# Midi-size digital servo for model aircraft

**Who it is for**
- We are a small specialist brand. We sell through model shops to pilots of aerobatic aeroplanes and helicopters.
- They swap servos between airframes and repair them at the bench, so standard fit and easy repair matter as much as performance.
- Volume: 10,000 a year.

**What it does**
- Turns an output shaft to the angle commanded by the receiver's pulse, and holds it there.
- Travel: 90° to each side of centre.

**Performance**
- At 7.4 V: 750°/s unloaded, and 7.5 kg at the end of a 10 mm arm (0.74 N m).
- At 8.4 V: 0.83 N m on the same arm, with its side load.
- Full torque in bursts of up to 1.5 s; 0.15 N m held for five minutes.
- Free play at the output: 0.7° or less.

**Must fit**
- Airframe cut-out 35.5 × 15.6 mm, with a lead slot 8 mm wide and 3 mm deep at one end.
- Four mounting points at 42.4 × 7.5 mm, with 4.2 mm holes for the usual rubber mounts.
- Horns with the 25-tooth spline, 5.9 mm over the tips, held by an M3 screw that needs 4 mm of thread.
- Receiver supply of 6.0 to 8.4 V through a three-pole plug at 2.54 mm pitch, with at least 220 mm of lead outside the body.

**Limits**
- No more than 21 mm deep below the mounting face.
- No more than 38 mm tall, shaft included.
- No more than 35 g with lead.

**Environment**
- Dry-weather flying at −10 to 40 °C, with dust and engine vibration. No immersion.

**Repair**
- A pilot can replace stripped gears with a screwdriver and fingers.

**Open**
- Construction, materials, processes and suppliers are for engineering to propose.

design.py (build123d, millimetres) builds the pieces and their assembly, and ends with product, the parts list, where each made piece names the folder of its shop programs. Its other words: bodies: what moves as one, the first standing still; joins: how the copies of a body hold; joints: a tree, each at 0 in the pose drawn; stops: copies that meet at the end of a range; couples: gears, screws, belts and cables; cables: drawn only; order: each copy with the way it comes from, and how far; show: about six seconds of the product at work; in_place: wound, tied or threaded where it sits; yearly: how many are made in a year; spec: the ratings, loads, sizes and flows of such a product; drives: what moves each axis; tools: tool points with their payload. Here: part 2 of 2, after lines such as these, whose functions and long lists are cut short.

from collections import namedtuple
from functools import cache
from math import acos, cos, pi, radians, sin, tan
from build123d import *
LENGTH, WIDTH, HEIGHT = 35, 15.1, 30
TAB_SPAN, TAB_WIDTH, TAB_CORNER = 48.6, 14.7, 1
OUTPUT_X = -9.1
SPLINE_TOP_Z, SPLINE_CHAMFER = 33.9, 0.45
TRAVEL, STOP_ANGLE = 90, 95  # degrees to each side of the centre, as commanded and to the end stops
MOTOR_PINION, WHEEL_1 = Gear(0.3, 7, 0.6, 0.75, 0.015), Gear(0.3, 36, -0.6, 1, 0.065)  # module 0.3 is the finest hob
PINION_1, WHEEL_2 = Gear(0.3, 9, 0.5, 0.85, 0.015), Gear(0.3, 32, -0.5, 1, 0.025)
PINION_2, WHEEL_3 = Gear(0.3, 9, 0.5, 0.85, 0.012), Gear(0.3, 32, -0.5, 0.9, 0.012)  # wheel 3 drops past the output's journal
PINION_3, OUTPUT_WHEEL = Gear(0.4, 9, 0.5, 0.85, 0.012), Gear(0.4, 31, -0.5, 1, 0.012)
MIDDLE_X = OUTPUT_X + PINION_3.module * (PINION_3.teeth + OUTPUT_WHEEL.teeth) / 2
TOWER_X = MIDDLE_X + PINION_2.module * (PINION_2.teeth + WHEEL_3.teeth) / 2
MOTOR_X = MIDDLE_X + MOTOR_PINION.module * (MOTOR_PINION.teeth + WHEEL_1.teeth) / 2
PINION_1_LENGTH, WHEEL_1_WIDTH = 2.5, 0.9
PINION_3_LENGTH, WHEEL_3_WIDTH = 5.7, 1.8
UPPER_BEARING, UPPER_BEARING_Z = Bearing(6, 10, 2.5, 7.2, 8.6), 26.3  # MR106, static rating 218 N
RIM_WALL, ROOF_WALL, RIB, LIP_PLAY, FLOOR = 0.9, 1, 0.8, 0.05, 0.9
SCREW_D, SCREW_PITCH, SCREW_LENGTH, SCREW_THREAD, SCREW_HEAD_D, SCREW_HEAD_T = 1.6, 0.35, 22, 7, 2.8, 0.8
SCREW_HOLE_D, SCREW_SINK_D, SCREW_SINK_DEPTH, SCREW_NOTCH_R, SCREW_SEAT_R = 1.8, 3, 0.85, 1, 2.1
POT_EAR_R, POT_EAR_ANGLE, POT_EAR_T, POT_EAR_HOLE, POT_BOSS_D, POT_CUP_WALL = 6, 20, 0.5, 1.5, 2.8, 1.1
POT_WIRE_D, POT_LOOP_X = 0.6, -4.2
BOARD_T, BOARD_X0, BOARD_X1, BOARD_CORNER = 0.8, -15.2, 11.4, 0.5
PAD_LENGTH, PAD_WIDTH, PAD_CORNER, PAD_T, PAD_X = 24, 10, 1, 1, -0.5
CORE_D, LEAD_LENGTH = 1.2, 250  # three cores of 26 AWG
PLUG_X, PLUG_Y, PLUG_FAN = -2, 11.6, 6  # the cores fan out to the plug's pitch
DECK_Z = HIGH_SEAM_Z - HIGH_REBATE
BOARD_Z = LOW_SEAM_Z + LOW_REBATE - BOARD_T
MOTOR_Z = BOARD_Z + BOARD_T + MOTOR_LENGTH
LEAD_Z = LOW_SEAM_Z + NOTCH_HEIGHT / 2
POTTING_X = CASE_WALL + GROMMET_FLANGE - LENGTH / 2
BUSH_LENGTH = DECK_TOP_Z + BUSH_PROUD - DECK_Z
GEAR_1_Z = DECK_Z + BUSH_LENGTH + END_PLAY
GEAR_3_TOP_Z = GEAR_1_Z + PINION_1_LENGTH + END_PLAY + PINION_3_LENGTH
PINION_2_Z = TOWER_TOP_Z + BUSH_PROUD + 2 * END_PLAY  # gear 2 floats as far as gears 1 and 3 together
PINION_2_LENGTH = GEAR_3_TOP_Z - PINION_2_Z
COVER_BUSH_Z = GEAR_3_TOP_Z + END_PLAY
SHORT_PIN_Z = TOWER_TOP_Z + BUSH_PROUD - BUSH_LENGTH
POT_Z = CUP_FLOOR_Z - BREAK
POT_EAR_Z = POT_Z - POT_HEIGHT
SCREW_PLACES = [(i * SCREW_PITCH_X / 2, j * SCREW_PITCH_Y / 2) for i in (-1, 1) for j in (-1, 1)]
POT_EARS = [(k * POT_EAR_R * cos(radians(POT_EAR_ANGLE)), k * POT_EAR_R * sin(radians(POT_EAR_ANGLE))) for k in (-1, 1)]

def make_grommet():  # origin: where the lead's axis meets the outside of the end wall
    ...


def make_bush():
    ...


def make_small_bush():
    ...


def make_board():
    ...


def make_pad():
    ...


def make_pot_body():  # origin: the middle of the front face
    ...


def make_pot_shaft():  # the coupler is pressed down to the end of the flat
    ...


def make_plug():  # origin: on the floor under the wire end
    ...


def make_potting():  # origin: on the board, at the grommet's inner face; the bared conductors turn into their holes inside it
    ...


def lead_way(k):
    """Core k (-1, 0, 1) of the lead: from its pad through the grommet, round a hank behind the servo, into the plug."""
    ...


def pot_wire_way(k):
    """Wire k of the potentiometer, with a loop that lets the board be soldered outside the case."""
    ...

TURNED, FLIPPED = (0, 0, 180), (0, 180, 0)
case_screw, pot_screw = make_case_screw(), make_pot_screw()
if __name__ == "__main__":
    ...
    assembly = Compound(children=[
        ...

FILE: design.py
        Location((MIDDLE_X, 0, COVER_BUSH_Z + BUSH_LENGTH), FLIPPED) * make_bush(),  # Bush-1
        Location((MIDDLE_X, 0, DECK_Z)) * make_bush(),  # Bush-2
        Location((TOWER_X, 0, COVER_BUSH_Z + BUSH_LENGTH), FLIPPED) * make_small_bush(),  # Small bush-1
        Location((TOWER_X, 0, SHORT_PIN_Z)) * make_small_bush(),  # Small bush-2
        Location((OUTPUT_X, 0, POT_Z)) * make_pot_body(),  # Potentiometer body-1
        Location((OUTPUT_X, 0, POT_Z), TURNED) * make_pot_shaft(),  # Potentiometer shaft-1
        *[Location((OUTPUT_X + x, y, POT_EAR_Z - POT_EAR_T), FLIPPED) * pot_screw for x, y in POT_EARS],  # Potentiometer screw
        Location((0, 0, BOARD_Z)) * make_board(),  # Board-1
        Location((PAD_X, 0, FLOOR)) * make_pad(),  # Insulating pad-1
        Location((-LENGTH / 2, 0, LEAD_Z)) * make_grommet(),  # Grommet-1
        Location((POTTING_X, 0, BOARD_Z + BOARD_T)) * make_potting(),  # Lead potting-1
        *[Location((x, y, SCREW_SINK_DEPTH), FLIPPED) * case_screw for x, y in SCREW_PLACES],  # Case screw
        Location((PLUG_X, PLUG_Y, 0)) * make_plug(),  # Plug-1
    ])

ABOVE, BELOW = [0, 0, 1], [0, 0, -1]
MOTOR = "coreless motor 12 x 13, shaft 1, 7.4 V, 29500 rpm, stall 5.7 mN m at 2.5 A"
POT = "servo potentiometer 9 mm, 5k linear, 280 deg, flatted shaft 1.3"
MR106, MR84 = "ball bearing MR106 6 x 10 x 2.5", "ball bearing MR84 4 x 8 x 2"

product = {
    "name": "Digital coreless midi servo",
    "yearly": 10000,
    "pieces": {
        "Middle case": {"folder": "middle_case", "material": "aluminium 6063-T6", "finish": "black anodised", "inside": "aluminium"},
        "Gear cover": {"folder": "gear_cover", "material": "PA6-GF30", "finish": "#2b2b2b plastic"},
        "Bottom cover": {"folder": "bottom_cover", "material": "PA6-GF30", "finish": "#2b2b2b plastic"},
        "Gear deck": {"folder": "gear_deck", "material": "PA6-GF30", "finish": "#2b2b2b plastic"},
        "Label": {"folder": "label", "material": "PET", "finish": "#383838 plastic"},
        "Motor pinion": {"folder": "motor_pinion", "material": "brass C360", "finish": "brass"},
        "First wheel": {"folder": "first_wheel", "material": "aluminium 7075-T6", "finish": "grey anodised"},
        "First pinion": {"folder": "first_pinion", "material": "case-hardening steel 16MnCr5", "finish": "steel"},
        "Second wheel": {"folder": "second_wheel", "material": "case-hardening steel 16MnCr5", "finish": "steel"},
        "Second pinion": {"folder": "second_pinion", "material": "case-hardening steel 16MnCr5", "finish": "steel"},
        "Third wheel": {"folder": "third_wheel", "material": "case-hardening steel 16MnCr5", "finish": "steel"},
        "Third pinion": {"folder": "third_pinion", "material": "case-hardening steel 16MnCr5", "finish": "steel"},
        "Output gear": {"folder": "output_gear", "material": "case-hardening steel 16MnCr5", "finish": "nickel"},
        "Long pin": {"folder": "long_pin", "material": "bearing steel 100Cr6", "finish": "steel"},
        "Short pin": {"folder": "short_pin", "material": "bearing steel 100Cr6", "finish": "steel"},
        "Bush": {"folder": "bush", "material": "brass C360", "finish": "brass"},
        "Small bush": {"folder": "small_bush", "material": "brass C360", "finish": "brass"},
        "Coupler": {"folder": "coupler", "material": "acetal (POM)", "finish": "white plastic"},
        "Board": {"folder": "board", "material": "FR4", "finish": "green"},
        "Insulating pad": {"folder": "insulating_pad", "material": "foam", "finish": "grey foam"},
        "Grommet": {"folder": "grommet", "material": "rubber NBR", "finish": "black rubber"},
        "Motor can": {"bought": MOTOR, "material": "steel", "finish": "nickel", "grams": 6.9},  # the rotor's copper cup is counted with the can
        "Motor rotor": {"bought": MOTOR, "material": "stainless steel", "finish": "steel", "grams": 0.1},
        "Potentiometer body": {"bought": POT, "material": "plastic", "finish": "#2f6b4f plastic", "grams": 0.6},
        "Potentiometer shaft": {"bought": POT, "material": "brass", "finish": "brass", "grams": 0.07},
        "Upper bearing inner ring": {"bought": MR106, "material": "bearing steel", "finish": "steel", "grams": 0.2},
        "Upper bearing outer ring": {"bought": MR106, "material": "bearing steel", "finish": "steel", "grams": 0.35},
        "Lower bearing inner ring": {"bought": MR84, "material": "bearing steel", "finish": "steel", "grams": 0.12},
        "Lower bearing outer ring": {"bought": MR84, "material": "bearing steel", "finish": "steel", "grams": 0.25},
        "Case screw": {"bought": "thread-forming screw 1.6 x 22, pan head 2.8 x 0.8, cross recess", "material": "steel", "finish": "blackened steel", "grams": 0.36,
                       "threads": [{"male": True, "d": SCREW_D, "pitch": -SCREW_PITCH, "from": [0, 0, SCREW_THREAD - SCREW_LENGTH], "to": [0, 0, -SCREW_LENGTH]}]},
        "Potentiometer screw": {"bought": "TAPPING 1.4x5"},
        "Lead potting": {"bought": "flexible adhesive for electronics, 0.03 ml", "material": "rubber", "finish": "white rubber", "grams": 0.03},
        "Plug": {"bought": "JR servo plug, 3 poles at 2.54, 3 A", "material": "plastic", "finish": "black plastic", "grams": 0.4},  # bought crimped to the lead
    },
    "bodies": {
        "case": ["Middle case-1"],
        "output": ["Output gear-1", "Coupler-1", "Potentiometer shaft-1", "Upper bearing inner ring-1", "Lower bearing inner ring-1"],
        "gear 3": ["Third wheel-1", "Third pinion-1"],
        "gear 2": ["Second wheel-1", "Second pinion-1"],
        "gear 1": ["First wheel-1", "First pinion-1"],
        "rotor": ["Motor rotor-1", "Motor pinion-1"],
    },
    "joins": [
        ["Motor can-1", "Middle case-1", "glue"],  # a film of retaining compound, which passes the heat on
        ["Motor pinion-1", "Motor rotor-1", "press"],
        ["First pinion-1", "First wheel-1", "press"],
        ["Second pinion-1", "Second wheel-1", "press"],
        ["Third pinion-1", "Third wheel-1", "press"],
        ["Potentiometer shaft-1", "Coupler-1", "press"],
        ["Upper bearing outer ring-1", "Gear cover-1", "press"],
        ["Lower bearing outer ring-1", "Gear deck-1", "press"],
        ["Bush-2", "Gear deck-1", "press"],
        ["Bush-1", "Gear cover-1", "press"],
        ["Small bush-1", "Gear cover-1", "press"],
        ["Small bush-2", "Gear deck-1", "press"],
        ["Lead potting-1", "Board-1", "glue"],
        ["Lead potting-1", "Grommet-1", "glue"],
        ["Board-1", "Motor can-1", "solder"],
        ["Insulating pad-1", "Bottom cover-1", "glue"],  # pad and label are self-adhesive
        ["Label-1", "Gear cover-1", "glue"],
    ],
    "joints": [
        {"name": "output", "type": "hinge", "on": "case", "moves": "output", "at": [OUTPUT_X, 0, UPPER_BEARING_Z], "axis": ABOVE, "range": [-STOP_ANGLE, STOP_ANGLE]},
        {"name": "gear 3", "type": "hinge", "on": "case", "moves": "gear 3", "at": [MIDDLE_X, 0, GEAR_3_TOP_Z - PINION_3_LENGTH / 2], "axis": ABOVE},
        {"name": "gear 2", "type": "hinge", "on": "case", "moves": "gear 2", "at": [TOWER_X, 0, PINION_2_Z + PINION_2_LENGTH / 2], "axis": ABOVE},
        {"name": "gear 1", "type": "hinge", "on": "case", "moves": "gear 1", "at": [MIDDLE_X, 0, GEAR_1_Z + PINION_1_LENGTH / 2], "axis": ABOVE},
        {"name": "rotor", "type": "hinge", "on": "case", "moves": "rotor", "at": [MOTOR_X, 0, MOTOR_Z], "axis": ABOVE},
    ],
    "couples": [
        {"follows": "gear 3", "drive": "output", "ratio": -OUTPUT_WHEEL.teeth / PINION_3.teeth, "between": ["Third pinion-1", "Output gear-1"]},
        {"follows": "gear 2", "drive": "gear 3", "ratio": -WHEEL_3.teeth / PINION_2.teeth, "between": ["Second pinion-1", "Third wheel-1"]},
        {"follows": "gear 1", "drive": "gear 2", "ratio": -WHEEL_2.teeth / PINION_1.teeth, "between": ["First pinion-1", "Second wheel-1"]},
        {"follows": "rotor", "drive": "gear 1", "ratio": -WHEEL_1.teeth / MOTOR_PINION.teeth, "between": ["Motor pinion-1", "First wheel-1"]},
    ],
    "stops": [{"joint": "output", "at": end, "between": ["Output gear-1", "Gear deck-1"]} for end in (-STOP_ANGLE, STOP_ANGLE)],
    # At 7.4 V, after the losses in lead and bridge, the train stalls at 5.4 mN m x 224 x 0.7 = 0.85 N m; 29500 rpm / 224 = 790 degrees a second.
    "drives": [{"joint": "output", "by": ["Motor can-1", "Motor rotor-1"], "rated": 0.74, "peak": 0.83, "speed": 750, "brake": False}],
    "tools": [{"on": "Output gear-1", "at": [OUTPUT_X, 0, SPLINE_TOP_Z], "payload_kg": 7.5}],  # the rated load at the end of a 10 mm horn, which is not drawn
    # Rails:  VM, 6 to 8.4 V and 2.5 A at most, from the receiver by the red and brown cores of the lead.
    #         3.3 V, 10 mA, from the regulator U2 on the board, for the controller U1 and the potentiometer.
    # Motor:  MOSFET H-bridge Q1 to Q4, 5 A, switched by U1 within TRAVEL, short of the stops; the motor's two pins are soldered straight into the board.
    # Guard:  U1 reads the bridge's current at the shunt R8, limits it to 2.5 A at starts and reversals, and to 0.6 A after two seconds of overload.
    # Sensor: the potentiometer's three wires reach 3.3 V, an analogue input of U1 and ground.
    # Signal: the orange core reaches a timer input of U1 through a resistor.
    # There is no brake, fuse or stop button: the supply is the receiver's, and cutting it removes the torque.
    "cables": [
        *[{"d": CORE_D, "finish": f"{colour} plastic", "through": lead_way(k)} for k, colour in ((-1, "orange"), (0, "red"), (1, "brown"))],
        *[{"d": POT_WIRE_D, "finish": f"{colour} plastic", "through": pot_wire_way(k)} for k, colour in ((-1, "red"), (0, "white"), (1, "black"))],
    ],
    "order": [
        {"put": ["Middle case-1"]},
        {"group": "motor", "steps": [  # an anvil pin backs the shaft through the end cap, so bearings and commutator take no force
            {"put": ["Motor can-1", "Motor rotor-1"]},
            {"put": ["Motor pinion-1"], "from": ABOVE, "travel": 5},
        ]},
        {"put": ["@motor"], "from": ABOVE, "travel": 18},
        {"group": "first gear", "steps": [{"put": ["First wheel-1"]}, {"put": ["First pinion-1"], "from": ABOVE, "travel": 5}]},
        {"group": "sensor", "steps": [  # the press backs the shaft's rear end, so the wiper takes no force
            {"put": ["Potentiometer body-1", "Potentiometer shaft-1"]},
            {"put": ["Coupler-1"], "from": ABOVE, "travel": 5},
        ]},
        {"group": "deck", "steps": [
            {"put": ["Gear deck-1"]},
            {"put": ["Bush-2", "Small bush-2"], "from": ABOVE, "travel": 10},
            {"put": ["Lower bearing outer ring-1", "Lower bearing inner ring-1"], "from": ABOVE, "travel": 8},
            {"put": ["@sensor"], "from": BELOW, "travel": 12},
            {"put": ["Potentiometer screw-1", "Potentiometer screw-2"], "from": BELOW, "travel": 8},
        ]},
        {"put": ["@deck"], "from": ABOVE, "travel": 12},
        {"put": ["@first gear"], "from": [-1, 0, 0], "travel": 4},  # set down beside the tower, then slid under its bridge; each gear's teeth and bore get a film of grease as it goes in
        {"put": ["Long pin-1"], "from": ABOVE, "travel": 14},  # through the gear, until it stands on the motor's cradle
        {"put": ["Short pin-1"], "from": ABOVE, "travel": 10},
        {"group": "second gear", "steps": [{"put": ["Second wheel-1"]}, {"put": ["Second pinion-1"], "from": ABOVE, "travel": 5}]},
        {"put": ["@second gear"], "from": ABOVE, "travel": 12},
        {"put": ["Output gear-1"], "from": ABOVE, "travel": 14},  # lug and flats toward the motor; the coupler's flat is in view inside the bearing
        {"group": "third gear", "steps": [{"put": ["Third wheel-1"]}, {"put": ["Third pinion-1"], "from": BELOW, "travel": 5}]},
        {"put": ["@third gear"], "from": ABOVE, "travel": 15},
        {"group": "cover", "steps": [
            {"put": ["Gear cover-1"]},
            {"put": ["Bush-1", "Small bush-1"], "from": BELOW, "travel": 14},
            {"put": ["Upper bearing outer ring-1", "Upper bearing inner ring-1"], "from": BELOW, "travel": 14},
        ]},
        {"put": ["@cover"], "from": ABOVE, "travel": 20},
        {"group": "wired board", "steps": [
            {"put": ["Board-1"]},
            {"put": ["Lead potting-1"], "in_place": "poured"},  # over the soldered ends of the lead
            {"put": ["Grommet-1"], "from": [-1, 0, 0], "travel": 6},  # slid along the lead into the wet adhesive
        ]},
        {"put": ["@wired board"], "from": BELOW, "travel": 6},  # the potentiometer's wires are soldered to it first, and the motor's pins once it lies in the rebate
        {"put": ["Plug-1"], "from": ABOVE, "travel": 10},
        {"group": "bottom", "steps": [{"put": ["Bottom cover-1"]}, {"put": ["Insulating pad-1"], "from": ABOVE, "travel": 5}]},
        {"put": ["@bottom"], "from": BELOW, "travel": 6},
        {"put": [f"Case screw-{k}" for k in (1, 2, 3, 4)], "from": BELOW, "travel": 26},  # crosswise; the threads that they form in the nylon lock them
        {"put": ["Label-1"], "from": ABOVE, "travel": 8},
    ],
    "show": [
        {"move": {"output": TRAVEL}, "seconds": 1.2},
        {"move": {"output": -TRAVEL}, "seconds": 1.8},
        {"move": {"output": 45}, "seconds": 1.2},
        {"move": {"output": -45}, "seconds": 1},
        {"move": {"output": 0}, "seconds": 0.8},
    ],
    "spec": {
        "size": [TAB_SPAN, None, SPLINE_TOP_Z], "grams": 29, "volts": 7.4, "mates": [["Output gear-1", "M3"]],
        "work": [{"drive": "rotor", "by": "motor", "out": "output", "travel": 2 * TRAVEL, "newtons": 740, "rated": 5.7}],
        "loads": [{"joint": "output", "newton_metres": 0.83}, {"on": "Output gear-1", "newtons": 83, "way": [1, 0, 0], "at": [OUTPUT_X, 0, SPLINE_TOP_Z]}],
    },
}
